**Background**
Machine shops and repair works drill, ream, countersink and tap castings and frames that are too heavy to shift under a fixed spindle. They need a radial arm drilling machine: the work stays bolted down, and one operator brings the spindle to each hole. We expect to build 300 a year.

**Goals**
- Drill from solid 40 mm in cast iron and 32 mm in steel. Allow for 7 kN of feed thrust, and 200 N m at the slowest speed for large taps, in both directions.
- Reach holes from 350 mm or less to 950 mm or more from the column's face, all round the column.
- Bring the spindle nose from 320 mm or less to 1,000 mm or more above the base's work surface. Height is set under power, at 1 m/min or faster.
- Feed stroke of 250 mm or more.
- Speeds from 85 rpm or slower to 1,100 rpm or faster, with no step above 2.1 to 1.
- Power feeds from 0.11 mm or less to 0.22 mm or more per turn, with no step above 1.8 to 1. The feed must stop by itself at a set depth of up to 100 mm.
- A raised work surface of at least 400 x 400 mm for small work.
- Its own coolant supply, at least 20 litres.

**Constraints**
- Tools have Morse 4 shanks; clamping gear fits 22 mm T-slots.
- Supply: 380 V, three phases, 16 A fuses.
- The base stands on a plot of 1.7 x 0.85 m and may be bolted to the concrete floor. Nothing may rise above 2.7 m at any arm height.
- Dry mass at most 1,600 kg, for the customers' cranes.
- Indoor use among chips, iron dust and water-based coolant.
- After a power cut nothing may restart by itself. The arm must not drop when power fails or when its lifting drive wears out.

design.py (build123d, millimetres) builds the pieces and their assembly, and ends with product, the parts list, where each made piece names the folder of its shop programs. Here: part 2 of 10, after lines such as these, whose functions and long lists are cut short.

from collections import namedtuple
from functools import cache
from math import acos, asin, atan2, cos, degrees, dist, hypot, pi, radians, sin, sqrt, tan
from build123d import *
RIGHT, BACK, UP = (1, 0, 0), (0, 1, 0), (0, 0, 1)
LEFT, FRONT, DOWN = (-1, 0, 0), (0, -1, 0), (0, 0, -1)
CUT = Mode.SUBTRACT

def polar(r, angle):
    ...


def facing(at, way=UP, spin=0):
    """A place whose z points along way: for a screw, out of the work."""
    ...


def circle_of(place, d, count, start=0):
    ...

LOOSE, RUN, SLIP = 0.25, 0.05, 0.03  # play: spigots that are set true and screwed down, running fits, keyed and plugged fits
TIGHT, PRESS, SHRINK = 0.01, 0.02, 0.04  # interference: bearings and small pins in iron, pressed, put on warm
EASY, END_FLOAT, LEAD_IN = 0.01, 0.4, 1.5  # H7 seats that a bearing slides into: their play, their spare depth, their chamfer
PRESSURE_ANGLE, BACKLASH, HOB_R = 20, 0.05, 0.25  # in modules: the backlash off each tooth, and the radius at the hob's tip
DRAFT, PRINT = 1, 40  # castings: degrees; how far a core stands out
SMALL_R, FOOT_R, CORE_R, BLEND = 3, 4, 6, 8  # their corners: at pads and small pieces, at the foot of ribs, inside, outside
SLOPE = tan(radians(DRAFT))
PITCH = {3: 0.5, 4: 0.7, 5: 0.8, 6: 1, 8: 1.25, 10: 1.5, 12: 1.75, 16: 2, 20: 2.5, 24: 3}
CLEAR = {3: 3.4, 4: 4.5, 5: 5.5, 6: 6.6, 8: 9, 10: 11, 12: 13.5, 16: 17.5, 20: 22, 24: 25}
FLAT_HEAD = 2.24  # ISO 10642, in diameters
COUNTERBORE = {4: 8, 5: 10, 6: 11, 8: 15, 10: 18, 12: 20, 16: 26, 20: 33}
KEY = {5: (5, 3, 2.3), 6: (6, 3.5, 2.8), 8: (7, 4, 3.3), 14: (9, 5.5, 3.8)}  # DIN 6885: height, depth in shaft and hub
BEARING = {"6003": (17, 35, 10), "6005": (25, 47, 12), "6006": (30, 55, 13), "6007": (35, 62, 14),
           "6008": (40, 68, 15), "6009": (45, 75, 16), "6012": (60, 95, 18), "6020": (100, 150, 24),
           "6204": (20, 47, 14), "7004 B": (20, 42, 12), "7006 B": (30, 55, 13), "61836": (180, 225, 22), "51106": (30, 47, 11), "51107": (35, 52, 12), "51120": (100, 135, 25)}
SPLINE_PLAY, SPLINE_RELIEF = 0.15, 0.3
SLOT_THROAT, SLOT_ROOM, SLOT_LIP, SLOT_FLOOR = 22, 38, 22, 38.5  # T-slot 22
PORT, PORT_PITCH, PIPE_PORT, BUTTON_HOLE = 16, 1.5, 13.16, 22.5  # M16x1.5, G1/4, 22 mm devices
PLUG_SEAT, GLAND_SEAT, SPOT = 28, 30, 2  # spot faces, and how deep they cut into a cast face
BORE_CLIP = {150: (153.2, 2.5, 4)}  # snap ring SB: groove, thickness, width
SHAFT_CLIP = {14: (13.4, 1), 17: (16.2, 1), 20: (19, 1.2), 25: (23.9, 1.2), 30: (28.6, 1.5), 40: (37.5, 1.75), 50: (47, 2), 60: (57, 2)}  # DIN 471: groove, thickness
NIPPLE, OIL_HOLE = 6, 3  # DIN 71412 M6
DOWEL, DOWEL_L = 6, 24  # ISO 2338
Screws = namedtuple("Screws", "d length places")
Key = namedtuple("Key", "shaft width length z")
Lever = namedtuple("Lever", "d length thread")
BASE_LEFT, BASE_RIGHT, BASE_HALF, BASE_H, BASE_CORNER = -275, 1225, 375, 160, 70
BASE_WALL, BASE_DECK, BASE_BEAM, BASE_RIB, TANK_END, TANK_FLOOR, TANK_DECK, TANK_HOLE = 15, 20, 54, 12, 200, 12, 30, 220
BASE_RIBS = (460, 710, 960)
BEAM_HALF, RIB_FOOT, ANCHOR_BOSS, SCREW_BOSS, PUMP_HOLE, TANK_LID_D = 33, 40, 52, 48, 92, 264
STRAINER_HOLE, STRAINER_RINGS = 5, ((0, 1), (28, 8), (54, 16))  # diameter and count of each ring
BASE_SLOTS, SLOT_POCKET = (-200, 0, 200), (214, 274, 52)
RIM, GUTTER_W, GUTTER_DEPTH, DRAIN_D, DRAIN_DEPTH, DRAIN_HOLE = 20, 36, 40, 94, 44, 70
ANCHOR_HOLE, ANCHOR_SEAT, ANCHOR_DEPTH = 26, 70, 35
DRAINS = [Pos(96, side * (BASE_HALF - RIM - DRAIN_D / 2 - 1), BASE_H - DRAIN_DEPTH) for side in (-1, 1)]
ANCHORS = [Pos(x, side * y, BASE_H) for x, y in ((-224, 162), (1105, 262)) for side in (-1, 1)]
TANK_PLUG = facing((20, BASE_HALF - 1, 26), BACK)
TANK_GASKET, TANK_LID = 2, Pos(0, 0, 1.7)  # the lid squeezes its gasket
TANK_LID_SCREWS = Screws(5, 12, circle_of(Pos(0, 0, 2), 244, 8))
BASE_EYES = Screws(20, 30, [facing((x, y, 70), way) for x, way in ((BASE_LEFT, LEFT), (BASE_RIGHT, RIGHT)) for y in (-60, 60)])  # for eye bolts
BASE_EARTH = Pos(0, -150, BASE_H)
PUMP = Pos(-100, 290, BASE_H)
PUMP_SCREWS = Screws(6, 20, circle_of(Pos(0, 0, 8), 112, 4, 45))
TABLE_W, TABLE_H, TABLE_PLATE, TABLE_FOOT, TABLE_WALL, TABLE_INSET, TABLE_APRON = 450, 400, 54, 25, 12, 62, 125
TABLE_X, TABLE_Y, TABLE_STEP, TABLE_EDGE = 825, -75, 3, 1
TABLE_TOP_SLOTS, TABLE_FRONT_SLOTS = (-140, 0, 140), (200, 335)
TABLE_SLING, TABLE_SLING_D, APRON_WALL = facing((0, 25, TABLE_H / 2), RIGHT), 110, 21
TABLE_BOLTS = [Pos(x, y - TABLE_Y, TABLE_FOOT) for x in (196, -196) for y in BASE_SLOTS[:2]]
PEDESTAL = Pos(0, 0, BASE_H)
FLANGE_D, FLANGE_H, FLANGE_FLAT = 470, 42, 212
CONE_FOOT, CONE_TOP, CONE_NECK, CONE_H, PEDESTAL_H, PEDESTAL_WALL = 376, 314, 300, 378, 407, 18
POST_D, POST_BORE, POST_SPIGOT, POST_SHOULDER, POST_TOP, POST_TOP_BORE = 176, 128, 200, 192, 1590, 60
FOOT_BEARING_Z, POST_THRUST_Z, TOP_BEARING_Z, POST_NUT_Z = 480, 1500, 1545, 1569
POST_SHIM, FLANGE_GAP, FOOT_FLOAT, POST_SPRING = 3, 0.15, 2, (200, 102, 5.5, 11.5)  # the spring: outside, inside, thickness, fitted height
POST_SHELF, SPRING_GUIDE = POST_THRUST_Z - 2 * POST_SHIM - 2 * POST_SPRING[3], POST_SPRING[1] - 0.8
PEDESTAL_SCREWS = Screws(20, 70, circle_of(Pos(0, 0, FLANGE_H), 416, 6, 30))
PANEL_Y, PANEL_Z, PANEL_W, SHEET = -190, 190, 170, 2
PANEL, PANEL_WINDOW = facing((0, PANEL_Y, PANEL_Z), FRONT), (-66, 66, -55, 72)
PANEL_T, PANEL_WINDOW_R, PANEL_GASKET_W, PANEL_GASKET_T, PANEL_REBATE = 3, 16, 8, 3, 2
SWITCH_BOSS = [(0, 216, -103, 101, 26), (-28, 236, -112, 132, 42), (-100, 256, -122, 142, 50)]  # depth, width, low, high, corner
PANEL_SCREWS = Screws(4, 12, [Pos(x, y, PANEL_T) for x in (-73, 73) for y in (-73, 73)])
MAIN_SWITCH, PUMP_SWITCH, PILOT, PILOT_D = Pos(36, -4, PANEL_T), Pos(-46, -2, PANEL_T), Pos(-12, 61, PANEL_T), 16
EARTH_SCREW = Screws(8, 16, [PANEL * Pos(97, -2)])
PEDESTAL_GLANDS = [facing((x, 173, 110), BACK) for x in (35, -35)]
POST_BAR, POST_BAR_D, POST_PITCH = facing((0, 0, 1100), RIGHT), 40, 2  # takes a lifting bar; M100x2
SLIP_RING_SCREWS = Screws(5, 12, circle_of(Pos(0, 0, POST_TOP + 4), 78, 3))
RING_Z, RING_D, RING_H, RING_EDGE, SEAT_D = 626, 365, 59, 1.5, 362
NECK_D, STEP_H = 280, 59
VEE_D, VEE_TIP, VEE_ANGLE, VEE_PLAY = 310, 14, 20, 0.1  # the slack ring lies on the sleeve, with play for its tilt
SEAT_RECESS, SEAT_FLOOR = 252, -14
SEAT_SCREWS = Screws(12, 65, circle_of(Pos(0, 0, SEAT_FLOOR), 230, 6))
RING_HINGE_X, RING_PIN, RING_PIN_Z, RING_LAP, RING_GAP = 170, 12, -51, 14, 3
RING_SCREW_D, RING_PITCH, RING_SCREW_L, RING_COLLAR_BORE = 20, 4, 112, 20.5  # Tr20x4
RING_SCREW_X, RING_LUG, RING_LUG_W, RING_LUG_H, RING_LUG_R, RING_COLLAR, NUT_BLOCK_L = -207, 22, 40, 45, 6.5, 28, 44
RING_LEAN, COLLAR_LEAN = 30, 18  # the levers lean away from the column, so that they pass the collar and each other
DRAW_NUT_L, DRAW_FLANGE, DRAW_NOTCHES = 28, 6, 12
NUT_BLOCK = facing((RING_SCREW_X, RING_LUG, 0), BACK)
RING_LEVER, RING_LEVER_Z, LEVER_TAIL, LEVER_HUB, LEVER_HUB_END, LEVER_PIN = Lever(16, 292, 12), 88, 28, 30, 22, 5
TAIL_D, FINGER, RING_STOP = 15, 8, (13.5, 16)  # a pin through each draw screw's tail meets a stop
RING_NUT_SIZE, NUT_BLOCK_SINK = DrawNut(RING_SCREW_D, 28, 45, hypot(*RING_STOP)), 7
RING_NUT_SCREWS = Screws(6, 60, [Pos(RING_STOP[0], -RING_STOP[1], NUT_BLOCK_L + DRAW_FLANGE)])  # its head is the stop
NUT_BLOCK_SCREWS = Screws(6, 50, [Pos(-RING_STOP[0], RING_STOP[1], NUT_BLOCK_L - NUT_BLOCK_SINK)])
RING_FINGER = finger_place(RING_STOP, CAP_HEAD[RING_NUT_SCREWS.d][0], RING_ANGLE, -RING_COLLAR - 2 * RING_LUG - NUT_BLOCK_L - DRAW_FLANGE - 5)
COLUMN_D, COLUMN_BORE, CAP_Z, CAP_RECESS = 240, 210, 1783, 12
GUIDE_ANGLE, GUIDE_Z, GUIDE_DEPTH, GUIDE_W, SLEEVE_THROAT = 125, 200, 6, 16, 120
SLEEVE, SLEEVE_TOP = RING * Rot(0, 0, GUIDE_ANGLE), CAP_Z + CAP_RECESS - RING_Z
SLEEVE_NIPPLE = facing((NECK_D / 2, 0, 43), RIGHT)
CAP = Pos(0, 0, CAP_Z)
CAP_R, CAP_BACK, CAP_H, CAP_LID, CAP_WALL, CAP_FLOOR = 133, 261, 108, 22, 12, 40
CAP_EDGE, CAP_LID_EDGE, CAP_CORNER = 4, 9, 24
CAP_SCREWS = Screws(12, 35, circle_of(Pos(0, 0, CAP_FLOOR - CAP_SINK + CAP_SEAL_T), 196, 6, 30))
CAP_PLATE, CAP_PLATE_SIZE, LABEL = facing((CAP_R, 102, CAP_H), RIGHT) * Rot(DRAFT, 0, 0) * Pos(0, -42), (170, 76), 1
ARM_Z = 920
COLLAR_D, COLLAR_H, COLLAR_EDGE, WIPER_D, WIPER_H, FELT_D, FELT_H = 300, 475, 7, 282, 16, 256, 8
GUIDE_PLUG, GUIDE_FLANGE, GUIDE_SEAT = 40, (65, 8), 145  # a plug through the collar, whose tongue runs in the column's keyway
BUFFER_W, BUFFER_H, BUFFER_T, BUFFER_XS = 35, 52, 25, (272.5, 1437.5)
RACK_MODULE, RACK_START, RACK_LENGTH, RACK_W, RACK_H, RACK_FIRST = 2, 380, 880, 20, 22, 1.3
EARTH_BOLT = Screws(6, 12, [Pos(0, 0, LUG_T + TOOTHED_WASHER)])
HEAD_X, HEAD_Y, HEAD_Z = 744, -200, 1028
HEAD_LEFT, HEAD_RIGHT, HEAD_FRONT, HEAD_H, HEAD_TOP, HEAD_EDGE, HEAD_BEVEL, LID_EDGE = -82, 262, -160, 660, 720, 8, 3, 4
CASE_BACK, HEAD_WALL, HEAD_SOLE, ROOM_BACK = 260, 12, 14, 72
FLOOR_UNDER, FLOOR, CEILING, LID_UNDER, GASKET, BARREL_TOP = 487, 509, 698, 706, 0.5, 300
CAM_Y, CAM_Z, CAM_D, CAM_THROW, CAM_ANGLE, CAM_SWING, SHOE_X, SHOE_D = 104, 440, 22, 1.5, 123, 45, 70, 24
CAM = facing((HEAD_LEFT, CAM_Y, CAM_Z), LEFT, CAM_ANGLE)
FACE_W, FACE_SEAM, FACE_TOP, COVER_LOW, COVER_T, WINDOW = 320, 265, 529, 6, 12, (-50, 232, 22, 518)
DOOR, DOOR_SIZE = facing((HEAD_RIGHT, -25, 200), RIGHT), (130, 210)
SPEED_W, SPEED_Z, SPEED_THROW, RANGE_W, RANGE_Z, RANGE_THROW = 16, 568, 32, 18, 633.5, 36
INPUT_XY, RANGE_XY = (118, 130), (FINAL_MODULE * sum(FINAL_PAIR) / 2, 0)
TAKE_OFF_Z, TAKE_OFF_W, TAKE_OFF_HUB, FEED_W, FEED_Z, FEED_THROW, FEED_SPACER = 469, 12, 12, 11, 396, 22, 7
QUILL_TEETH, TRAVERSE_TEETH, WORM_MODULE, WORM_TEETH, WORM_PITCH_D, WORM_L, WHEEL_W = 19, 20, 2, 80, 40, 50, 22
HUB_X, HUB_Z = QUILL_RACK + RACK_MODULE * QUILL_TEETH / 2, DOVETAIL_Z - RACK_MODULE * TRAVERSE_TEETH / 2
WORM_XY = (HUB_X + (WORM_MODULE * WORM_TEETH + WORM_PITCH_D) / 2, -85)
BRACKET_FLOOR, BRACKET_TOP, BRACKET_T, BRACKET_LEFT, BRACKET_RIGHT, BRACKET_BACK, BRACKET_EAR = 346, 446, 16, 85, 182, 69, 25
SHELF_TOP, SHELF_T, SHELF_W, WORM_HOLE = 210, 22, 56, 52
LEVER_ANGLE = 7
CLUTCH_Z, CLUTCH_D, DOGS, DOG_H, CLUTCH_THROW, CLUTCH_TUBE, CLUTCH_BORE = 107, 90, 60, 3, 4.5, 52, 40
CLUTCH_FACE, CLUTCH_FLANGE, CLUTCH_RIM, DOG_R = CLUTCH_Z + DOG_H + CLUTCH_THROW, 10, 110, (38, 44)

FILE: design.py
# at 8 kN of thrust the teeth's flanks push out with 0.5 kN, keys and detent hold with 1.3 kN, and 60 N on each knob open the clutch
DOG_FLOOR, DOG_FLANK, DOG_BEVEL = 1.6, 15, 0.35
CLUTCH_SCREWS = Screws(6, 16, circle_of(Pos(0, 0, CLUTCH_Z - 6.5), 57, 6, 30))
HUB_TAIL, HUB_BEARING_Z, DRUM_Z, DRUM_END, HUB_END, FLANGE_END = 131, 138, 164, 222, 262, 282
HUB_CLIP, FLANGE_CLIP, FLANGE_RECESS = facing((0, 0, HUB_BEARING_Z), DOWN), facing((0, 0, HUB_END + 2), DOWN), 42  # they take the depth trip's thrust
DIAL_D, DIAL_T, DIAL_INDEX, DRUM_D, HUB_D, TICK = 222, 14, 12, 175, 125, 0.4
DIAL_SEAT, DIAL_GROOVE, DIAL_RECESS, DRUM_HOLLOW = 165, 157, 4, (78, 144)
DRUM_WALL, HUB_FLANGE_T, HUB_FLANGE_BOSS = 12, 12, 56
DIAL_SCREW_Z = DRUM_Z + (DIAL_T + DIAL_RECESS) / 2
# the thumb screw's cone point locks the dial in one of the groove's dimples, one for each mm of the quill; the trip loads it with 0.3 kN
# backed out a turn and a half, it lets the dial slip in its groove, and the feed then runs the whole stroke without tripping
DIAL_STEPS, DIAL_DIMPLE, DIAL_POINT, DIAL_SCREW_L, DIAL_SLACK = 120, 3.8, 1.5, 35, 540
DIAL_DIMPLES = [Rot(0, 0, 360 * k / DIAL_STEPS) * facing((DIAL_GROOVE / 2, 0, DIAL_SCREW_Z), RIGHT) for k in range(DIAL_STEPS)]
DIAL_SCREW = Screws(6, DIAL_SCREW_L, [DIAL_DIMPLES[0] * Pos(0, 0, DIAL_SCREW_L - (DIAL_DIMPLE - DIAL_POINT) / 2)])
PER_QUILL_MM = 360 / (pi * RACK_MODULE * QUILL_TEETH)
TICKS = [(90 - LEVER_ANGLE - mm * PER_QUILL_MM, 6 if mm % 10 else 12) for mm in range(0, 112, 2)]  # angle, length
HUB_SCREWS = Screws(8, 20, circle_of(Pos(0, 0, HUB_END + 4), 96, 4, 45))
PIVOT_R, PIVOT_Z, TOE, TOE_D, SPLAY, FEED_LEVER = 45, 240, 21.5, 8, 10, Lever(14, 136, 8)
PIVOT_PIN, TOE_TIP, TOE_ROOT, TOE_BLEND, LEVER_SLOT_Z, FLANGE_SCREW = 6, 2.5, -5, 3.5, PIVOT_Z - 13, 5
PUNCH_HOLE = 4.5  # through it a lever's pin is driven out
PULL = degrees(asin(sin(radians(SPLAY)) + CLUTCH_THROW / TOE)) - SPLAY
PIVOTS = [Rot(0, 0, a) * facing((PIVOT_R, 0, PIVOT_Z), FRONT) for a in (0, 180)]
FEED_LEVERS = [Rot(0, 0, a) * Pos(PIVOT_R, 0, PIVOT_Z) * Rot(0, 90 - SPLAY, 0) for a in (0, 180)]
CLUTCH_KEY, FLANGE_KEY, HANDWHEEL_KEY = Key(30, 8, 40, 140), Key(30, 8, 16, 272.5), Key(13, 5, 20, 296)
CLUTCH_KEY_TURNS = 0, 180  # opposite keys let the sleeve slide under load
TRAVERSE_D, TRAVERSE_END, TRAVERSE_W, SQUARE, BUSH_L = 15, -148, 19.5, 11, 20
TRAVERSE_LOCK = Screws(5, 10, [facing((0, (RUN - SQUARE) / 2 - 10, TRAVERSE_W / 2), FRONT)])
HANDWHEEL_D, HANDWHEEL_Z, HANDWHEEL_HUB, HANDWHEEL_RIM_Z, HANDWHEEL_STUD, HANDWHEEL_STUD_L = 178, 282.5, 30, 22, 10, 11
HANDWHEEL_RIM_R, HANDWHEEL_WEB, HANDWHEEL_BOSS, SPOKES, SPOKE, SPOKE_R, HANDWHEEL_NUT = 8, 135, 54, 3, (24, 10), 2.5, (42, 18)

# depth trip: a ramp behind the dial presses a plunger, whose lever draws the clutch open, with 0.8 kN at full thrust
KNOCK_R, KNOCK_ARMS, KNOCK_RISE, KNOCK_NOSE, KNOCK_T, KNOCK_ANGLE = 97, (24, 22), 8.5, 4, 10, 10.6
KNOCK_Z, KNOCK_ROD, KNOCK_HEAD, KNOCK_TRAVEL, KNOCK_W, KNOCK_FOOT = CLUTCH_FACE + CLUTCH_FLANGE / 2, 8, 4, 3.9, 15, 8
KNOCK_CLEAR, KNOCK_CROWN, KNOCK_PAD = 0.6, 20, (67, 107)
KNOCK_PIVOT = facing((0, KNOCK_R - KNOCK_ARMS[1], KNOCK_Z - KNOCK_NOSE - KNOCK_RISE), RIGHT)
KNOCK_SEAT = facing((HUB_X, HUB_Z + KNOCK_R - KNOCK_ARMS[1], -COVER_T), DOWN)
KNOCK_SCREWS = Screws(6, 16, [Pos(x, 0, KNOCK_FOOT) for x in (-21, 21)])
RAMP_L, RAMP_W, RAMP_SUNK, RAMP_CREST, RAMP_ANGLE = 72, 12, 5, 4, 7
RAMP_TURN = TICKS[-1][0] - 2 * PER_QUILL_MM
KNOCK_RAMP = Rot(0, 0, RAMP_TURN) * facing((KNOCK_R - 3, 0, DRUM_Z + DIAL_RECESS + RAMP_SUNK), DOWN)

# selectors: z points out of the wall, x along the crank
CRANK_HUB, CROSS_PIN, O_RING, O_RING_Z = 28, 5, 2, -6
O_RING_LEAD = 1  # the countersink that leads each O-ring into the wall
CRANK_R, CRANK_T, CRANK_PIN, SELECTOR_D, SELECTOR_Z, FEED_SELECTOR_Z, ROD_D = 45, 12, 10, 16, 590, 484, 14
SPEED_SWING, RANGE_SWING, FEED_SWING = (degrees(asin(throw / CRANK_R)) for throw in (SPEED_THROW, RANGE_THROW / 2, FEED_THROW))
Selector = namedtuple("Selector", "place wall socket")
SPEED_SELECTOR = Selector(facing((HEAD_RIGHT, 170, SELECTOR_Z), RIGHT, 180), HEAD_WALL, Rot(0, 0, 12) * Pos(0, 0, 16) * Rot(0, 55, 0))
RANGE_SELECTOR = Selector(facing((HEAD_RIGHT, -70, SELECTOR_Z), RIGHT, -RANGE_SWING), HEAD_WALL, Rot(0, 0, RANGE_SWING - 90) * Pos(0, 0, 12) * Rot(0, 44, 0))
FEED_SELECTOR = Selector(facing((78, HEAD_FRONT - SHEET, FEED_SELECTOR_Z), FRONT, 180), COVER_T + SHEET, Rot(0, 0, 76) * Pos(0, 0, 18) * Rot(0, 65, 0))
SELECTORS, SELECTOR_SEAT = (SPEED_SELECTOR, RANGE_SELECTOR, FEED_SELECTOR), 20
SPEED_LEVER, SELECTOR_LEVER, REVERSE_LEVER = Lever(10, 96, 8), Lever(10, 42, 8), Lever(8, 64, 6)
SPEED_FORK, RANGE_FORK, FEED_FORK = Pos(212, INPUT_XY[1], SPEED_Z), Pos(212, -25, RANGE_Z + RANGE_W), Pos(45, -100, FEED_Z)
FORKS, DETENT_WAYS = (SPEED_FORK, RANGE_FORK, FEED_FORK), (BACK, FRONT, LEFT)
Fork = namedtuple("Fork", "low high tip throat gap pin_z parting")
FORK_SIZES = (Fork(-20, 36, -60, -48, SPEED_W + 0.2, SELECTOR_Z - SPEED_Z, -12),
              Fork(-94, 16, -88, -64, RANGE_W + 0.2, SELECTOR_Z - RANGE_Z - RANGE_W - RANGE_THROW / 2, 12),
              Fork(-24, 24, 79, 50, 3 * FEED_W + 0.2, FEED_SELECTOR_Z - FEED_Z, -16))
FORK_FRONT, FORK_BACK, FORK_ARM, FORK_STOCK, PIN_SLOT, PIN_SLOT_DEPTH = 14, 24, (-22, 6), 3, CRANK_PIN + 2 * RUN, 12
ROD_FOOT, ROD_ENDS = 12, (*2 * [(FLOOR - 14, FLOOR - SPOT, LID_UNDER + 7)], (BRACKET_FLOOR - 14, BRACKET_FLOOR - SPOT, BRACKET_TOP + BRACKET_T))
ROD_FITS = -SLIP, -SLIP, PRESS
FORK_SETTINGS = (-SPEED_THROW, 0, SPEED_THROW), (0, RANGE_THROW / 2, RANGE_THROW), [k * FEED_THROW / 2 for k in range(-2, 3)]
SPEED_KNOB, RANGE_KNOB, RANGE_NOSE, FEED_SKIRT, FEED_KNOB = (50, 46), (50, 52), (26, 85), (76, 4), (44, 40)  # diameter, height
FEED_TICKS = [(degrees(asin(at / CRANK_R)) - 90, 4 if k % 2 else 8) for k, at in enumerate(FORK_SETTINGS[2])]  # angle, length
FEED_INDEX, FEED_SCALE = 6, Pos(0, 0, FEED_SKIRT[1])
FEED_SCALE_SCREWS = Screws(3, 4, circle_of(Pos(0, 0, LABEL), 58, 2, 16))
JAW, JAW_W, NOTCH, NOTCH_FLOOR = 6, 24, 2, 0.8
DETENT_BALL, DETENT_SEAT, DETENT_END, DETENT_SCREW = 6, 26, 34, 8  # each holds 105 N; the heaviest cluster and its fork weigh 33 N
DETENT_R = ROD_D / 2 - NOTCH - NOTCH_FLOOR / 2 + DETENT_BALL / 2 / sin(radians(45))
DETENTS = [fork * facing((0, 0, 0), way) for fork, way in zip(FORKS, DETENT_WAYS)]
# released, the head clamp's cam takes a ball in a dimple, which holds 0.9 N m against the 0.34 of the lever's weight
CAM_DETENT = facing((-50, CAM_Y + (CAM_D - RUN - ROD_D) / 2, CAM_Z), BACK)
CAM_DIMPLE = (CAM * Rot(0, 0, CAM_SWING)).inverse() * CAM_DETENT * Pos(0, 0, ROD_D / 2)
DIMPLE_D, DIMPLE_PILOT, DETENT_OUT = 2 * NOTCH + NOTCH_FLOOR, 2, (ROD_D + DETENT_BALL) / 2
CLUTCH_DETENT = facing((0, (ROD_D - CLUTCH_TUBE) / 2, 250), FRONT)

# reversing switch, lamp, coolant
REVERSER, REVERSER_D = facing((228, -100, 0), DOWN, 18), 40
REVERSER_SCREWS = Screws(5, 16, circle_of(Pos(0, 0, 8), 55, 3, 42))
REVERSE_SOCKET, REVERSE_SEAT = Pos(0, 0, 28) * Rot(0, 84, 0), 20
REVERSE_HUB, REVERSE_BORE, REVERSE_LOCK, REVERSE_LOCK_D = (44, 15, 53), (8, 15, 48), facing((0, 0, 40), FRONT), 6  # diameter, from, to
LAMP_REACH, LAMP_TILT, LAMP_HOLE = 102, 28, 8
BULB_PIN, BULB_PITCH = 1.25, 6.35  # GY6.35
LAMP = facing((HEAD_RIGHT + LAMP_REACH, -120, 51), FRONT)
LAMP_SCREWS = Screws(5, 16, [facing((6 - LAMP_REACH, 0, z), RIGHT) for z in (-22, 22)])
COCK, COCK_L, COCK_TEE, COCK_STEM = Pos(-56, -115, 0), 75, 46, 10  # the nozzle passes in front of the table
NOZZLE_PATH, NOZZLE_BEND, NOZZLE_D = [(0, -12), (-2, -50), (-40, -125), (-52, -220), (176, -207)], 46, 11
HOSE_TAIL = facing((HEAD_LEFT, -105, 24), LEFT)
STRIP, STRIP_POLES, STRIP_PITCH, STRIP_W = facing((WORM_XY[0] + SHELF_W / 2, DOOR.position.Y, SHELF_TOP - SHELF_T / 2), RIGHT), 12, 10, 20
STRIP_SCREWS = Screws(4, 25, [Pos(k * STRIP_PITCH, 0, 17) for k in (-3, 3)])

LIFT_RANGE = [RING_Z + STEP_H + WIPER_H - ARM_Z, CAP_Z - ARM_Z - COLLAR_H - WIPER_H]
TRAVERSE_RANGE = [BUFFER_XS[0] + BUFFER_W / 2 - HEAD_X - HEAD_LEFT, BUFFER_XS[1] - BUFFER_W / 2 - HEAD_X - HEAD_RIGHT]


# ================================================================ features
def outline(points, plane=Plane.XY, r=0):
    with BuildSketch(plane) as sketch:
        Polygon(*points, align=None)
        if r:
            fillet(sketch.vertices(), r)
    return sketch.sketch


def prism(points, plane, start, end, mode=Mode.ADD, r=0):
    extrude(outline(points, plane.offset(start), r), end - start, dir=plane.z_dir, mode=mode)


def corners(u0, u1, v0, v1):
    return [(u0, v0), (u1, v0), (u1, v1), (u0, v1)]


def block(x0, x1, y0, y1, z0, z1, mode=Mode.ADD, r=0, on=Location()):
    """A box between planes; r rounds its edges along z."""
    prism(corners(x0, x1, y0, y1), Plane(on), z0, z1, mode, r)


def pad(width, height, z0, z1, mode=Mode.ADD, r=0, on=Location()):
    block(-width / 2, width / 2, -height / 2, height / 2, z0, z1, mode, r, on)


def boss(d, z0, z1, *places, mode=Mode.ADD):
    """A cylinder from z0 to z1 of each place."""
    with Locations(*(place * Pos(0, 0, (z0 + z1) / 2) for place in places or [Location()])):
        Cylinder(d / 2, abs(z1 - z0), mode=mode)


def bore(d, z0, z1, *places):
    boss(d, z0, z1, *places, mode=CUT)


def hexagon(flats, z0, z1, mode=Mode.ADD, on=Location()):
    prism([polar(flats / 2 / cos(pi / 6), 60 * k) for k in range(6)], Plane(on), z0, z1, mode)


def revolved(profile, mode=Mode.ADD, on=Location()):
    """A body of revolution about z from (diameter, z) corners."""
    revolve(on * outline([(d / 2, z) for d, z in profile], Plane.XZ), Axis.Z.located(on), mode=mode)


def turned(start, *steps, mode=Mode.ADD, on=Location()):
    """A stepped shaft or bore from z = start; each step is (diameter, z at its end)."""
    profile, z = [(0, start)], start
    for d, end in steps:
        profile += [(d, z), (d, end)]
        z = end
    revolved([*profile, (0, z)], mode, on)


def rims(*places):
    """The round edges at these (diameter, z)."""
    return [edge for edge in edges().filter_by(GeomType.CIRCLE)
            if any(abs(2 * edge.radius - d) < 0.005 and abs(edge.arc_center.Z - z) < 0.005 for d, z in places)]


def thread_ends(d, tip, shoulder=None, pitch=None):
    """The chamfer at an outside thread's tip, and the relief before its shoulder."""
    pitch = pitch or PITCH[d]
    chamfer(rims((d, tip)), round(0.7 * pitch, 1))
    if shoulder is not None:
        revolved(corners(round(d - 1.5 * pitch, 1), d + 1, shoulder, shoulder + (2 if tip > shoulder else -2) * pitch), CUT)


def cored(points, plane, start, end):
    """A core: a prism with all its edges rounded."""
    with BuildPart() as core:
        prism(points, plane, start, end)
        fillet(core.edges(), CORE_R)
    return core.part


def kinks(wire):
    """The vertices at which an outline turns sharply."""
    sides = wire.order_edges()
    return [wire.vertices().sort_by_distance(b @ 0)[0] for a, b in zip(sides, [*sides[1:], sides[0]]) if (a % 1).get_angle(b % 0) > 1]


def core_layer(plan, z0, z1):
    """A core over one face of a plan, with all its edges rounded."""
    with BuildPart() as core:
        with BuildSketch(Plane.XY.offset(z0)) as sketch:
            add(plan)
            if sharp := kinks(sketch.face().outer_wire()):
                fillet(sharp, CORE_R)
        extrude(amount=z1 - z0, dir=UP)
        fillet(core.edges().filter_by(Plane.XY), FOOT_R)
    return core.part


def blend(r=FOOT_R):
    """Rounds the seams where the last feature met the body."""
    fillet(edges(Select.NEW), r)


def drafted(points, plane, *lengths, mode=Mode.ADD, r=0):
    """A cast shape that narrows from its parting plane, so far to either side."""
    with BuildPart() as halves:
        for length in lengths:
            face = outline(points, plane, r).face()
            extrude(face if length > 0 else -face, abs(length), taper=DRAFT)
    add(halves.part, mode=mode)


def nipple_hole(depth, *places, duct=OIL_HOLE):
    bore(NIPPLE, -9, 0, *places)
    bore(duct, -depth, 0, *places)


def tapped(screws, on=Location(), past=3):
    """Threads for the screws, so many pitches deeper than their tips."""
    bore(screws.d, -screws.length - past * PITCH[screws.d], 0, *(on * place for place in screws.places))


def drilled(screws, on=Location(), sunk=0):
    """Clearance holes for the screws, with counterbores where their heads are sunk."""
    places = [on * place for place in screws.places]
    bore(CLEAR[screws.d], -screws.length, 0, *places)
    if sunk:
        bore(COUNTERBORE[screws.d], 0, sunk, *places)


def countersunk(screws, sunk):
    """Holes for ISO 10642 screws whose heads lie so far under the face."""
    drilled(screws)
    head = FLAT_HEAD * screws.d
    for place in screws.places:
        revolved([(0, -head / 2), (head + 2 * sunk, sunk), (0, sunk)], CUT, place)


def bearing_pocket(number, *places, relief=2, fit=-TIGHT, spare=0):
    """A seat under each place, relieved so that only the outer ring bears; spare is the end float of a free bearing."""
    _, outside, width = BEARING[number]
    for place in places:
        turned(-width - relief, (outside - 6, -width - spare), (outside + fit, 0), mode=CUT, on=place)


def lead_in(d, place, size=LEAD_IN):
    """The chamfer at the mouth of a seat."""
    revolved([(0, -size), (d, -size), (d + 2 * size, 0), (0, 0)], CUT, place)


def slot(width, length, depth, place):
    """A round-ended slot along y of the place, from its floor outward."""
    with BuildSketch(Plane(place)) as sketch:
        SlotOverall(length, width, rotation=90)
    extrude(sketch.sketch, depth, mode=CUT)


def key_place(key):
    return facing((key.shaft / 2 - KEY[key.width][1], 0, key.z), RIGHT)


def keyseat(key, turn=0):
    slot(key.width, key.length, KEY[key.width][0], Rot(0, 0, turn) * key_place(key))


def keyed_bore(key, z0, z1, turn=0, blind=False):
    """A bore with a lead-in at each open end, and its keyway."""
    foot = [(key.shaft, z0)] if blind else [(key.shaft + 1, z0), (key.shaft, z0 + 0.5)]
    revolved([(0, z0), *foot, (key.shaft, z1 - 0.5), (key.shaft + 1, z1), (0, z1)], CUT)
    block(0, key.shaft / 2 + KEY[key.width][2], -key.width / 2, key.width / 2, z0 + key.width * blind, z1, CUT, on=Rot(0, 0, turn))


def clip_groove(d, *places):
    """For a DIN 471 clip that lies on each place."""
    groove, height = SHAFT_CLIP[d]
    for place in places:
        revolved(corners(groove, d + 1, 0, height + 0.1), CUT, place)


def level(z, way=UP):
    return facing((0, 0, z), way)


def spline_gap(size, height):
    """Half the width between two splines of a shaft, so far from its axis."""
    return height * tan(pi / 6) - (size[2] - SPLINE_PLAY) / 2 / cos(pi / 6)


def spline_floor(size):
    """The splines centre on their flanks; the floors between them are flat, with a relief at each corner"""
    return size[0] / 2 - 0.45


def splines(size, z0, z1):
    low = spline_floor(size)
    flank = [(low, spline_gap(size, low - 2 * SPLINE_RELIEF)), *((r, spline_gap(size, r)) for r in (low - SPLINE_RELIEF, size[1] / 2 + 1))]
    for angle in range(30, 360, 60):
        prism([*flank[::-1], *((r, -half) for r, half in flank)], Plane(Rot(0, 0, angle)), z0, z1, CUT)


def splined_bore(size, z0, z1, turn=0):
    root, tip, width = size
    with BuildSketch(Plane.XY.offset(z0)) as sketch:
        for k in range(3):
            Rectangle(2 * tip, width, rotation=turn + 60 * k)
        Circle(tip / 2, mode=Mode.INTERSECT)
        Circle(root / 2)
    extrude(sketch.sketch, z1 - z0, mode=CUT)


def gear_face(module, count):
    """Involute teeth, 2.25 modules deep with rounded roots, the first on +x."""
    pitch, step = module * count / 2, 360 / count
    base, root, tip = pitch * cos(radians(PRESSURE_ANGLE)), pitch - 1.25 * module, pitch + module
    root_r = module * (HOB_R + 4 / count)  # the fewer the teeth, the rounder the hob leaves their roots
    foot = base if base > root + 1.1 * root_r else root

    def half(r):
        angle, nominal = acos(min(base / r, 1)), radians(PRESSURE_ANGLE)
        return degrees((pi / 2 - BACKLASH) / count + tan(nominal) - nominal - tan(angle) + angle)

    with BuildLine(mode=Mode.PRIVATE) as tooth:
        ThreePointArc(*(polar(tip, side * half(tip)) for side in (-1, 0, 1)))
        for middle, side in ((0, 1), (step, -1)):
            ThreePointArc(*(polar(r, middle + side * half(r)) for r in (foot, (2 * foot + tip) / 3, tip)))
            if foot > root:
                Line(*(polar(r, middle + side * half(foot)) for r in (root, foot)))
        ThreePointArc(*(polar(root, angle) for angle in (half(foot), step / 2, step - half(foot))))
        fillet(tooth.vertices().sort_by_distance((0, 0, 0))[:2], root_r)
    return Face(Wire([edge.rotate(Axis.Z, k * step) for k in range(count) for edge in tooth.edges()]))


def teeth(module, count, z0, z1):
    extrude(Pos(0, 0, z0) * gear_face(module, count), z1 - z0, dir=UP)


def sector_outline(r, start, count):
    return [(0, 0), polar(r, start), polar(r, start + 360 / count)]


def all_round(sector, count, *middle):
    """A wheel of so many equal sectors."""
    first, *others = (sector.solid().rotate(Axis.Z, 360 * k / count) for k in range(count))
    add(first.fuse(*others, *middle, glue=True))


def sliding_teeth(module, count, z0, z1):
    """Their ends are bevelled, to slide into mesh."""
    inner, outer = module * (count - 2), module * (count + 6)
    with BuildPart() as tooth:
        extrude(Pos(0, 0, z0) * (gear_face(module, count) & outline(sector_outline(outer, -180 / count, count))), z1 - z0, dir=UP)
        revolved([(0, z0), (inner, z0), (outer, z0 + module), (outer, z1 - module), (inner, z1), (0, z1)], Mode.INTERSECT, Rot(0, 0, 180))
    all_round(tooth.part, count)


def helical_groove(half_width, d0, d1, lead, starts):
    """A right-hand groove between two diameters: one turn from each height in starts, where it crosses +x."""
    section = [(d / 2, side * half_width(d)) for d, side in ((d0, -1), (d1, -1), (d1, 1), (d0, 1))]
    with BuildPart() as turn:
        with BuildLine() as path:
            Helix(lead, lead, (d0 + d1) / 4)
        sweep(outline(section, Plane.XZ), path.wire(), is_frenet=True)
    for every_other in (starts[::2], starts[1::2]):
        add([Pos(0, 0, z) * turn.part for z in every_other], mode=CUT)


def dowel_holes(places, pressed):
    """Each place lies in the joint; the dowel is pressed into the piece under it."""
    if pressed:
        bore(DOWEL - TIGHT, -DOWEL_L / 2 - 2, 0, *places)
    else:
        bore(DOWEL + SLIP, 0, DOWEL_L / 2 + 4, *places)


def rack_gaps(plane, first, count, width):
    """Tooth gaps along x of the plane, whose x axis is the pitch line; the teeth point to its +y."""
    module, slope = RACK_MODULE, tan(radians(PRESSURE_ANGLE))
    half = (pi / 2 + BACKLASH) * module / 2
    low, high = -1.25 * module, 1.5 * module
    flanks = [(-half - high * slope, high), (-half - low * slope, low), (half + low * slope, low), (half + high * slope, high)]
    comb = [(first + k * pi * module + u, v) for k in range(count) for u, v in flanks]
    prism([*comb, (comb[-1][0], high + 1), (comb[0][0], high + 1)], plane, -width / 2, width / 2, CUT)


def t_slot_section(at, into):
    """T-slot 22 as (y, z) corners; at is its mouth."""
    half = [(SLOT_THROAT / 2, 0), (SLOT_THROAT / 2, SLOT_LIP), (SLOT_ROOM / 2, SLOT_LIP), (SLOT_ROOM / 2, SLOT_FLOOR)]
    return [(at[0] + v * into[1] + u * into[2], at[1] + v * into[2] - u * into[1]) for u, v in half + [(-u, v) for u, v in half[::-1]]]


def ring(outside, inside, height, *broken):
    """broken: the diameters whose edges are chamfered."""
    with BuildPart() as part:
        boss(outside, 0, height)
        bore(inside, 0, height)
        if broken:
            chamfer(rims(*((d, z) for d in broken for z in (0, height))), 0.4)
    return part.part


def flat_plate(width, height, thickness, r, screws=None):
    with BuildPart() as part:
        pad(width, height, 0, thickness, r=r)
        if screws:
            drilled(screws)
    return part.part


def lever_rod(lever, start=0, screwed_in=True):
    """Bright bar with a stud for the knob; its other end is screwed or pinned into its hub."""
    stud = 1.5 * lever.thread
    with BuildPart() as part:
        turned(start, (lever.d, lever.length), (lever.thread, lever.length + stud))
        thread_ends(lever.thread, lever.length + stud, lever.length)
        if screwed_in:
            boss(lever.thread, start - stud, start)
            thread_ends(lever.thread, start - stud, start)
        else:
            chamfer(rims((lever.d, start)), 1)
            bore(LEVER_PIN - PRESS, -lever.d, lever.d, facing((0, 0, LEVER_TAIL), RIGHT))
    return part.part


def lever_socket(lever, seat, place):
    """A spot face and a thread for a screwed lever."""
    turned(seat - 1.5 * lever.thread - 3 * PITCH[lever.thread], (lever.thread, seat), (lever.d + 0.5, seat + 40), mode=CUT, on=place)


# ================================================================ base and table
def base_outline(inset, left=None):
    """The base's plan with its cut corners, so far inside the edge; left cuts it off square."""
    x0, x1, y, c = BASE_LEFT + inset, BASE_RIGHT - inset, BASE_HALF - inset, BASE_CORNER - 0.6 * inset
    start = [(x0 + c, y), (x0, y - c), (x0, c - y), (x0 + c, -y)] if left is None else [(left, y), (left, -y)]
    return [*start, (x1 - c, -y), (x1, c - y), (x1, y - c), (x1 - c, y)]


def gutter_outline(outer, inner):
    return [*base_outline(outer, DRAINS[0].position.X)[1:], (DRAINS[0].position.X, BASE_HALF - outer),
            (DRAINS[0].position.X, BASE_HALF - inner), *base_outline(inner, DRAINS[0].position.X)[:0:-1]]

def base_skin(stock=0):
    """The outside as cast, with stock on the sole and on the top."""
    with BuildPart() as gutter:
        extrude(-outline(gutter_outline(RIM, RIM + GUTTER_W), Plane.XY.offset(BASE_H + 10)).face(), GUTTER_DEPTH + 10, taper=2 * DRAFT)
        fillet(gutter.edges().group_by(Axis.Z)[0], CORE_R)
    with BuildPart() as part:
        drafted(base_outline(-stock * SLOPE), Plane.XY.offset(-stock), BASE_H + 2 * stock)
        add(gutter.part, mode=CUT)
    return part.part


def anchor_bosses(d):
    """In plan; the two in the tank grow out of its end wall."""
    with BuildSketch() as plan:
        for x, y, _ in (place.position for place in ANCHORS):
            with Locations((x, y)):
                Circle(d / 2)
                if x < TANK_END:
                    Rectangle(x - BASE_LEFT, d, align=(Align.MAX, Align.CENTER))
    return plan.sketch


def base_rooms():
    """The coolant tank, and the cells between the ribs of the underside; the coolant passes under the tank's two ribs"""
    beam, rib = BASE_H - BASE_BEAM, BASE_RIB / 2
    with BuildSketch() as bays:
        Polygon(*base_outline(BASE_WALL), align=None)
        with Locations(*((x + rib, 0) for x in (TANK_END, *BASE_RIBS))):
            Rectangle(BASE_RIB, 2 * BASE_HALF, mode=CUT)
        add(anchor_bosses(ANCHOR_BOSS), mode=CUT)
    with BuildSketch() as lanes:
        add(bays.sketch)
        add([outline(corners(BASE_LEFT, TANK_END + rib, place.position.Y - rib, place.position.Y + rib)) for place in ANCHORS[:2]], mode=CUT)
        add([outline(corners(TANK_END + rib, BASE_RIGHT, y - rib, y + rib)) for y in BASE_SLOTS], mode=CUT)
    with BuildSketch() as vaults:
        add(lanes.sketch)
        add([outline(corners(TANK_END + rib, BASE_RIGHT, y - BEAM_HALF, y + BEAM_HALF)) for y in BASE_SLOTS], mode=CUT)
        add([outline(gutter_outline(0, RIM + GUTTER_W + BASE_RIB)), anchor_bosses(ANCHOR_SEAT + 2 * BASE_WALL)], mode=CUT)
        for d, places in ((DRAIN_D + 2 * BASE_RIB, DRAINS), (SCREW_BOSS, PEDESTAL_SCREWS.places)):
            with Locations(*((place.position.X, place.position.Y) for place in places)):
                Circle(d / 2, mode=CUT)
    with BuildPart() as part:
        for plan, in_tank, in_cells in ((bays, (TANK_FLOOR, RIB_FOOT), (-PRINT, RIB_FOOT)), (lanes, *2 * [(RIB_FOOT - BASE_WALL, beam)]),
                                        (vaults, (beam - BLEND, BASE_H - TANK_DECK), (beam - BLEND, BASE_H - BASE_DECK))):
            add([core_layer(face, *(in_tank if face.center().X < TANK_END else in_cells)) for face in plan.faces() if face.area > SCREW_BOSS**2])
        bore(SCREW_BOSS - BLEND, -SCREW_BOSS, 0, *BASE_EYES.places)
        blend()
        boss(TANK_HOLE, beam, BASE_H + PRINT)
        boss(PUMP_HOLE, -BASE_BEAM, PRINT, PUMP)
        boss(DRAIN_HOLE, -20, DRAIN_DEPTH + PRINT, *DRAINS)
    return part.part


def make_base():
    x0, x1, width = SLOT_POCKET
    with BuildPart() as part:
        add(base_skin())
        bore(DRAIN_D, 0, DRAIN_DEPTH, *DRAINS)
        for y in BASE_SLOTS:
            prism(t_slot_section((y, BASE_H), DOWN), Plane.YZ, x1 - 10, BASE_RIGHT - RIM - GUTTER_W / 2, CUT)
            block(x0, x1, y - width / 2, y + width / 2, BASE_H - SLOT_FLOOR, BASE_H, CUT, r=CORE_R)
        bore(ANCHOR_SEAT, -ANCHOR_DEPTH, 0, *ANCHORS)
        bore(ANCHOR_HOLE, -BASE_H, 0, *ANCHORS)
        turned(-BASE_WALL - 2, (PORT, 0), (PLUG_SEAT, 2), mode=CUT, on=TANK_PLUG)
        tapped(PUMP_SCREWS, PUMP)
        tapped(PEDESTAL_SCREWS, PEDESTAL)
        tapped(TANK_LID_SCREWS, PEDESTAL * TANK_LID)
        tapped(EARTH_BOLT, BASE_EARTH)
        tapped(BASE_EYES)
        add(base_rooms(), mode=CUT)
    return part.part


def make_tank_lid():
    """It keeps the coolant's mist from the switches in the pedestal"""
    with BuildPart() as part:
        boss(TANK_LID_D, 0, SHEET)
        drilled(TANK_LID_SCREWS)
    return part.part


def make_tank_gasket():
    with BuildPart() as part:
        boss(TANK_LID_D, 0, TANK_GASKET)
        bore(TANK_HOLE + 4, 0, TANK_GASKET)
        drilled(TANK_LID_SCREWS, TANK_LID)
    return part.part


def make_strainer():
    with BuildPart() as part:
        boss(DRAIN_D - 2, 0, SHEET)
        bore(STRAINER_HOLE, 0, SHEET, *(place for holes in STRAINER_RINGS for place in circle_of(Location(), *holes)))
    return part.part


def table_rooms():
    """The recess in each side, and the room between them with its sling holes."""
    half, side, under = TABLE_W / 2, TABLE_W / 2 - TABLE_INSET, TABLE_H - TABLE_PLATE
    front = [(TABLE_PLATE - half, under), (TABLE_PLATE - half, TABLE_APRON + 35), (APRON_WALL - half, TABLE_APRON), (APRON_WALL - half, TABLE_FOOT)]
    with BuildPart() as part:
        for back, x0, x1 in ((half + PRINT, -half - PRINT, -side), (half + PRINT, side, half + PRINT), (half - TABLE_WALL, TABLE_WALL - side, side - TABLE_WALL)):
            add(cored([*front, (back, TABLE_FOOT), (back, under)], Plane.YZ, x0, x1))
        block(25 - side, side - 25, 45 - half, half - 40, -PRINT, TABLE_FOOT + 1, r=20)
        boss(TABLE_SLING_D, -half, half, TABLE_SLING)
    return part.part


def make_table():
    half = TABLE_W / 2
    with BuildPart() as part:
        pad(TABLE_W, TABLE_W, 0, TABLE_H)
        chamfer(part.edges().group_by(Axis.Z)[-1], TABLE_EDGE)
        block(-half, half, -half, TABLE_STEP - half, 0, TABLE_APRON, CUT)
        add(table_rooms(), mode=CUT)
        for y in TABLE_TOP_SLOTS:
            prism(t_slot_section((y, TABLE_H), DOWN), Plane.YZ, -half, half, CUT)
        for z in TABLE_FRONT_SLOTS:
            prism(t_slot_section((-half, z), BACK), Plane.YZ, -half, half, CUT)
        bore(CLEAR[20], -TABLE_FOOT, 0, *TABLE_BOLTS)
    return part.part


# ================================================================ column
def pedestal_skin():
    """Flange, cone and switch boss as cast; the parting runs through the axis."""
    with BuildPart() as part:
        revolved([(0, 0), (FLANGE_D, 0), (FLANGE_D, FLANGE_H + 1), (CONE_FOOT, FLANGE_H + 3), (CONE_TOP, CONE_H),
                  (CONE_NECK, CONE_H + 8), (CONE_NECK, PEDESTAL_H), (0, PEDESTAL_H)])
        fillet(part.edges().filter_by(GeomType.CIRCLE).filter_by_position(Axis.Z, FLANGE_H, CONE_H + 9), 5)
        loft([outline(corners(-w / 2, w / 2, low, high), Plane(PANEL).offset(z), r) for z, w, low, high, r in SWITCH_BOSS], ruled=True)
        blend()
    return part.part


def post_profile():
    """The turned post: spigot for the clamp seat, foot bearing's seat, springs' guide, the journal on which the upper bearings slide, locknut's thread."""
    foot, top, spigot, shelf = BEARING["61836"][0] + PRESS, BEARING["6020"][0], POST_SPIGOT - LOOSE, POST_SHELF
    return [(spigot, PEDESTAL_H), (spigot, PEDESTAL_H + 38), (POST_SHOULDER, PEDESTAL_H + 45), (POST_SHOULDER, FOOT_BEARING_Z), (foot, FOOT_BEARING_Z),
            (foot, FOOT_BEARING_Z + 25), (POST_D, FOOT_BEARING_Z + 30), (POST_D, shelf - 2), (POST_D - 4, shelf),
            (SPRING_GUIDE, shelf), (SPRING_GUIDE, POST_THRUST_Z - 1.5), (top - SLIP, POST_THRUST_Z - 0.8),
            (top - SLIP, POST_NUT_Z - 4), (top - 3, POST_NUT_Z - 4), (top - 3, POST_NUT_Z), (top, POST_NUT_Z),
            (top, POST_TOP - 1.5), (top - 3, POST_TOP)]


def pedestal_room():
    """One core from the sole to the post's top, with the switches' window and the hole for a lifting bar"""
    foot, waist = CONE_FOOT - 2 * PEDESTAL_WALL, CONE_TOP - 2 * PEDESTAL_WALL + 8
    with BuildPart() as part:
        revolved([(0, -2 * PRINT), (foot, -2 * PRINT), (foot, FLANGE_H), (waist, CONE_H - 40), (POST_BORE, PEDESTAL_H - 25), (POST_BORE, POST_SHELF - 45),
                  (POST_TOP_BORE, POST_SHELF - 12), (POST_TOP_BORE, POST_TOP + 2 * PRINT), (0, POST_TOP + 2 * PRINT)])
        fillet(rims((waist, CONE_H - 40), (POST_BORE, POST_SHELF - 45)), 2 * CORE_R)
        block(*PANEL_WINDOW, -70, PRINT, r=PANEL_WINDOW_R, on=PANEL)
        boss(POST_BAR_D, -POST_D / 2 - PRINT, POST_D / 2 + PRINT, POST_BAR)
    return part.part


def round_window(more):
    """The switches' window, grown so much all round."""
    return [edge + side * more for edge, side in zip(PANEL_WINDOW, (-1, 1, -1, 1))]


def make_pedestal():
    with BuildPart() as part:
        add(pedestal_skin())
        revolved([(0, PEDESTAL_H), *post_profile(), (0, POST_TOP)])
        add(pedestal_room(), mode=CUT)
        block(FLANGE_FLAT, FLANGE_D, -FLANGE_D, FLANGE_D, 0, 2 * FLANGE_H, CUT)
        drilled(PEDESTAL_SCREWS, sunk=10)
        block(*round_window(PANEL_GASKET_W), -PANEL_REBATE, 0, CUT, PANEL_WINDOW_R + PANEL_GASKET_W, PANEL)
        tapped(PANEL_SCREWS, PANEL)
        tapped(EARTH_SCREW)
        tapped(SEAT_SCREWS, Pos(0, 0, RING_Z - BASE_H))
        tapped(SLIP_RING_SCREWS)
        bore(PORT, -24, 0, *PEDESTAL_GLANDS)
        bore(GLAND_SEAT, 0, 12, *PEDESTAL_GLANDS)
    return part.part


def make_post_shim():
    return ring(BEARING["51120"][1], POST_SPRING[1], POST_SHIM)


def make_switch_plate():
    with BuildPart() as part:
        pad(PANEL_W, PANEL_W, 0, PANEL_T, r=16)
        bore(BUTTON_HOLE, -PANEL_T, 0, MAIN_SWITCH, PUMP_SWITCH)
        bore(PILOT_D + 0.2, -PANEL_T, 0, PILOT)
        drilled(PANEL_SCREWS)
    return part.part


def make_switch_gasket():
    width, ends = PANEL_GASKET_W - LOOSE, (-PANEL_REBATE, PANEL_GASKET_T - PANEL_REBATE)
    with BuildPart() as part:
        block(*round_window(width), *ends, r=PANEL_WINDOW_R + width)
        block(*PANEL_WINDOW, *ends, CUT, PANEL_WINDOW_R)
    return part.part


def vee(d):
    """Half the height of the two conical flanges together, at that diameter."""
    return VEE_TIP + (VEE_D - d) / 2 * tan(radians(VEE_ANGLE))


def make_clamp_seat():
    sole, shelf = BASE_H + PEDESTAL_H - RING_Z, -RING_H / 2 - 0.5
    with BuildPart() as part:
        revolved([(POST_SPIGOT, sole), (SEAT_D - 4, sole), (SEAT_D, sole + 2), (SEAT_D, shelf - 1), (SEAT_D - 2, shelf), (NECK_D, shelf),
                  (NECK_D, VEE_PLAY - vee(NECK_D)), (VEE_D, VEE_PLAY - VEE_TIP), (VEE_D, 0), (SEAT_RECESS, 0), (SEAT_RECESS, SEAT_FLOOR),
                  (POST_SPIGOT, SEAT_FLOOR)])
        drilled(SEAT_SCREWS)
        chamfer(rims((POST_SPIGOT, sole), (SEAT_RECESS, 0), (VEE_D, 0)), 1.5)
        bore(RING_PIN - PRESS, sole, shelf, Pos(RING_HINGE_X, 0))  # the hinge pin keeps the ring from turning; it is driven out from below
    return part.part


def ring_bore():
    """The ring's inside from bottom to top: its V-groove draws the two conical flanges together."""
    inside, groove = NECK_D + 2, VEE_D + 3
    return [(inside, -RING_H / 2), (inside, -vee(inside)), (groove, -vee(groove)), (groove, vee(groove)), (inside, vee(inside)), (inside, RING_H / 2)]


def ring_plan():
    with BuildSketch() as plan:
        Circle(RING_D / 2)
        Polygon(*corners(RING_SCREW_X - RING_LUG_W / 2, 0, -RING_LUG, RING_LUG), align=None)
        fillet(plan.vertices().group_by(Axis.X)[1], RING_LUG_R)
    return plan.sketch


def ring_half(side):
    """Half of the swing clamp: a lug for the draw screw at one end, a half lap for the hinge pin at the other. One casting serves for both."""
    top = RING_H / 2
    with BuildPart() as front:
        extrude(ring_plan(), RING_LUG_H / 2, both=True)
        boss(RING_D, -top, top)
        chamfer(rims((RING_D, -top), (RING_D, top)), RING_EDGE)
        revolved([(0, -top), *ring_bore(), (0, top)], CUT)
        prism([(-RING_D, -RING_GAP), (0, -RING_GAP), (0, RING_LAP), (RING_D, RING_LAP), (RING_D, RING_D), (-RING_D, RING_D)], Plane.XY, -RING_H, RING_H, CUT)
        block(0, RING_D, -RING_LAP - 1, RING_LAP + 1, -0.2, RING_H, CUT)
        bore(RING_PIN + 0.1, -top, top, Pos(RING_HINGE_X, 0))
        bore(CLEAR[RING_SCREW_D], -2 * RING_LUG, 0, NUT_BLOCK)
    with BuildPart() as part:
        add(Rot(90 + 90 * side, 0, 0) * front.part)
        if side > 0:
            tapped(RING_NUT_SCREWS, NUT_BLOCK)
            tapped(NUT_BLOCK_SCREWS, NUT_BLOCK, past=8)
    return part.part


def make_front_ring_half():
    return ring_half(-1)


def make_rear_ring_half():
    return ring_half(1)


def make_nut_block():
    with BuildPart() as part:
        pad(RING_LUG_W, RING_LUG_H, 0, NUT_BLOCK_L, r=1)
        bore(RING_NUT_SIZE.body, 0, NUT_BLOCK_L)
        drilled(RING_NUT_SCREWS)
        drilled(NUT_BLOCK_SCREWS, sunk=NUT_BLOCK_SINK)
    return part.part


def draw_nut_blank(size):
    with BuildPart() as part:
        turned(-DRAW_NUT_L, (size.body - LOOSE, 0), (size.flange, DRAW_FLANGE))
        chamfer(rims((size.body - LOOSE, -DRAW_NUT_L)), 1)
        bore(size.thread, -DRAW_NUT_L, DRAW_FLANGE)
    return part.part


def draw_nut(size):
    width = CLEAR[RING_NUT_SCREWS.d]
    with BuildPart() as part:
        add(draw_nut_blank(size))
        with BuildSketch():
            with PolarLocations(size.notch_r + width / 2, DRAW_NOTCHES):
                SlotCenterToCenter(width, width)
        extrude(amount=DRAW_FLANGE, mode=CUT)
    return part.part


def make_ring_nut():
    return draw_nut(RING_NUT_SIZE)


def make_ring_collar():
    with BuildPart() as part:
        boss(RING_LUG_W, 0, RING_COLLAR)
        chamfer(part.edges().filter_by(GeomType.CIRCLE), 1)
        bore(RING_COLLAR_BORE, 0, RING_COLLAR)
    return part.part


def lever_seat(z, lean):
    return Pos(0, 0, z) * Rot(0, -lean, 0) * facing((-LEVER_TAIL, 0, 0), RIGHT)


def draw_screw(d, length, collar, collar_h, lever_z, lean, finger, seat=0):
    end, top = finger.position.Z - 9, lever_z + LEVER_HUB_END
    with BuildPart() as part:
        turned(end, (TAIL_D - RUN, -length), (d, seat), (collar, collar_h), (LEVER_HUB, top))
        chamfer(rims((collar, seat), (collar, collar_h), (LEVER_HUB, top), (TAIL_D - RUN, end)), 1.5)
        chamfer(rims((d, -length)), 1.2)
        bore(RING_LEVER.d + SLIP, 0, 2 * LEVER_TAIL, lever_seat(lever_z, lean))
        bore(LEVER_PIN - PRESS, -LEVER_HUB, LEVER_HUB, facing((0, 0, lever_z), BACK))
        bore(FINGER - PRESS, -TAIL_D, TAIL_D, finger * facing((0, 0, 0), RIGHT))
    return part.part


def make_ring_screw():
    return draw_screw(RING_SCREW_D, RING_SCREW_L, RING_LUG_W, 36, RING_LEVER_Z, RING_LEAN, RING_FINGER)


def make_ring_lever():
    return lever_rod(RING_LEVER, screwed_in=False)


def sleeve_outside(stock=0):
    column = COLUMN_D - RUN + 2 * stock
    return [(VEE_D - 2, FLANGE_GAP), (VEE_D, FLANGE_GAP + 1), (VEE_D, VEE_TIP), (NECK_D, vee(NECK_D)), (NECK_D, STEP_H - 6), (NECK_D - 12, STEP_H),
            (COLUMN_D - 1, STEP_H), (COLUMN_D - 1, STEP_H + 4), (column, STEP_H + 4),  # the grinding wheel's run-out
            (column, SLEEVE_TOP - 2 - stock), (COLUMN_D - RUN - 4, SLEEVE_TOP)]


def sleeve_bores():
    """The bored ends, each from below: the seat in which the foot bearing floats; seats of the thrust and top bearings"""
    foot, shelf, top = (BASE_H - RING_Z + z for z in (FOOT_BEARING_Z, POST_THRUST_Z + BEARING["51120"][2], TOP_BEARING_Z))
    (_, low, low_w), (_, high, high_w), thrust = BEARING["61836"], BEARING["6020"], BEARING["51120"][1] - PRESS

    def groove(d, z):
        bottom, width, _ = BORE_CLIP[d]
        return [(d - PRESS, z), (bottom, z), (bottom, z + width + 0.15), (d - PRESS, z + width + 0.15)]

    return ([(low + 2, FLANGE_GAP), (low + SLIP, 2), (low + SLIP, foot + low_w + FOOT_FLOAT), (COLUMN_BORE, foot + low_w + FOOT_FLOAT)],
            [(thrust, shelf - 8), (thrust, shelf), (SLEEVE_THROAT, shelf), (SLEEVE_THROAT, top - 2), (high - 10, top - 2), (high - 10, top), (high - PRESS, top),
             *groove(high, top + high_w), (high - PRESS, top + 36), (high + 2, top + 40), (high + 2, SLEEVE_TOP)])


def guide_slot():
    """The keyway for the arm's guide key: its length and its middle."""
    return LIFT_RANGE[1] - LIFT_RANGE[0] + GUIDE_PLUG + GUIDE_W, ARM_Z + GUIDE_Z + sum(LIFT_RANGE) / 2 - RING_Z


def make_column_sleeve():
    (foot, top), (length, middle) = sleeve_bores(), guide_slot()
    ceiling = (COLUMN_BORE, top[0][1])
    with BuildPart() as part:
        revolved([*sleeve_outside(), *top[::-1], ceiling, *foot[::-1]])
        fillet(rims(ceiling), 2 * CORE_R)
        slot(GUIDE_W, length, GUIDE_DEPTH, facing((COLUMN_D / 2 - GUIDE_DEPTH, 0, middle), RIGHT))
        nipple_hole((NECK_D - COLUMN_BORE) / 2 + 1, SLEEVE_NIPPLE)
        tapped(CAP_SCREWS, SLEEVE.inverse() * CAP)
    return part.part


# ================================================================ cap and lift
def cap_plan(inset, z):
    r = CAP_R - inset
    with BuildSketch(Plane.XY.offset(z)) as sketch:
        Polygon(*corners(-r, r, 0, CAP_BACK - inset), align=None)
        fillet(sketch.vertices().group_by(Axis.Y)[-1], CAP_CORNER - inset)
        Circle(r)
    return sketch.sketch


def cap_skin():
    with BuildPart() as part:
        extrude(-cap_plan(0, CAP_H).face(), CAP_H, taper=DRAFT)
        fillet(part.edges().group_by(Axis.Z)[0], CAP_EDGE)
    return part.part
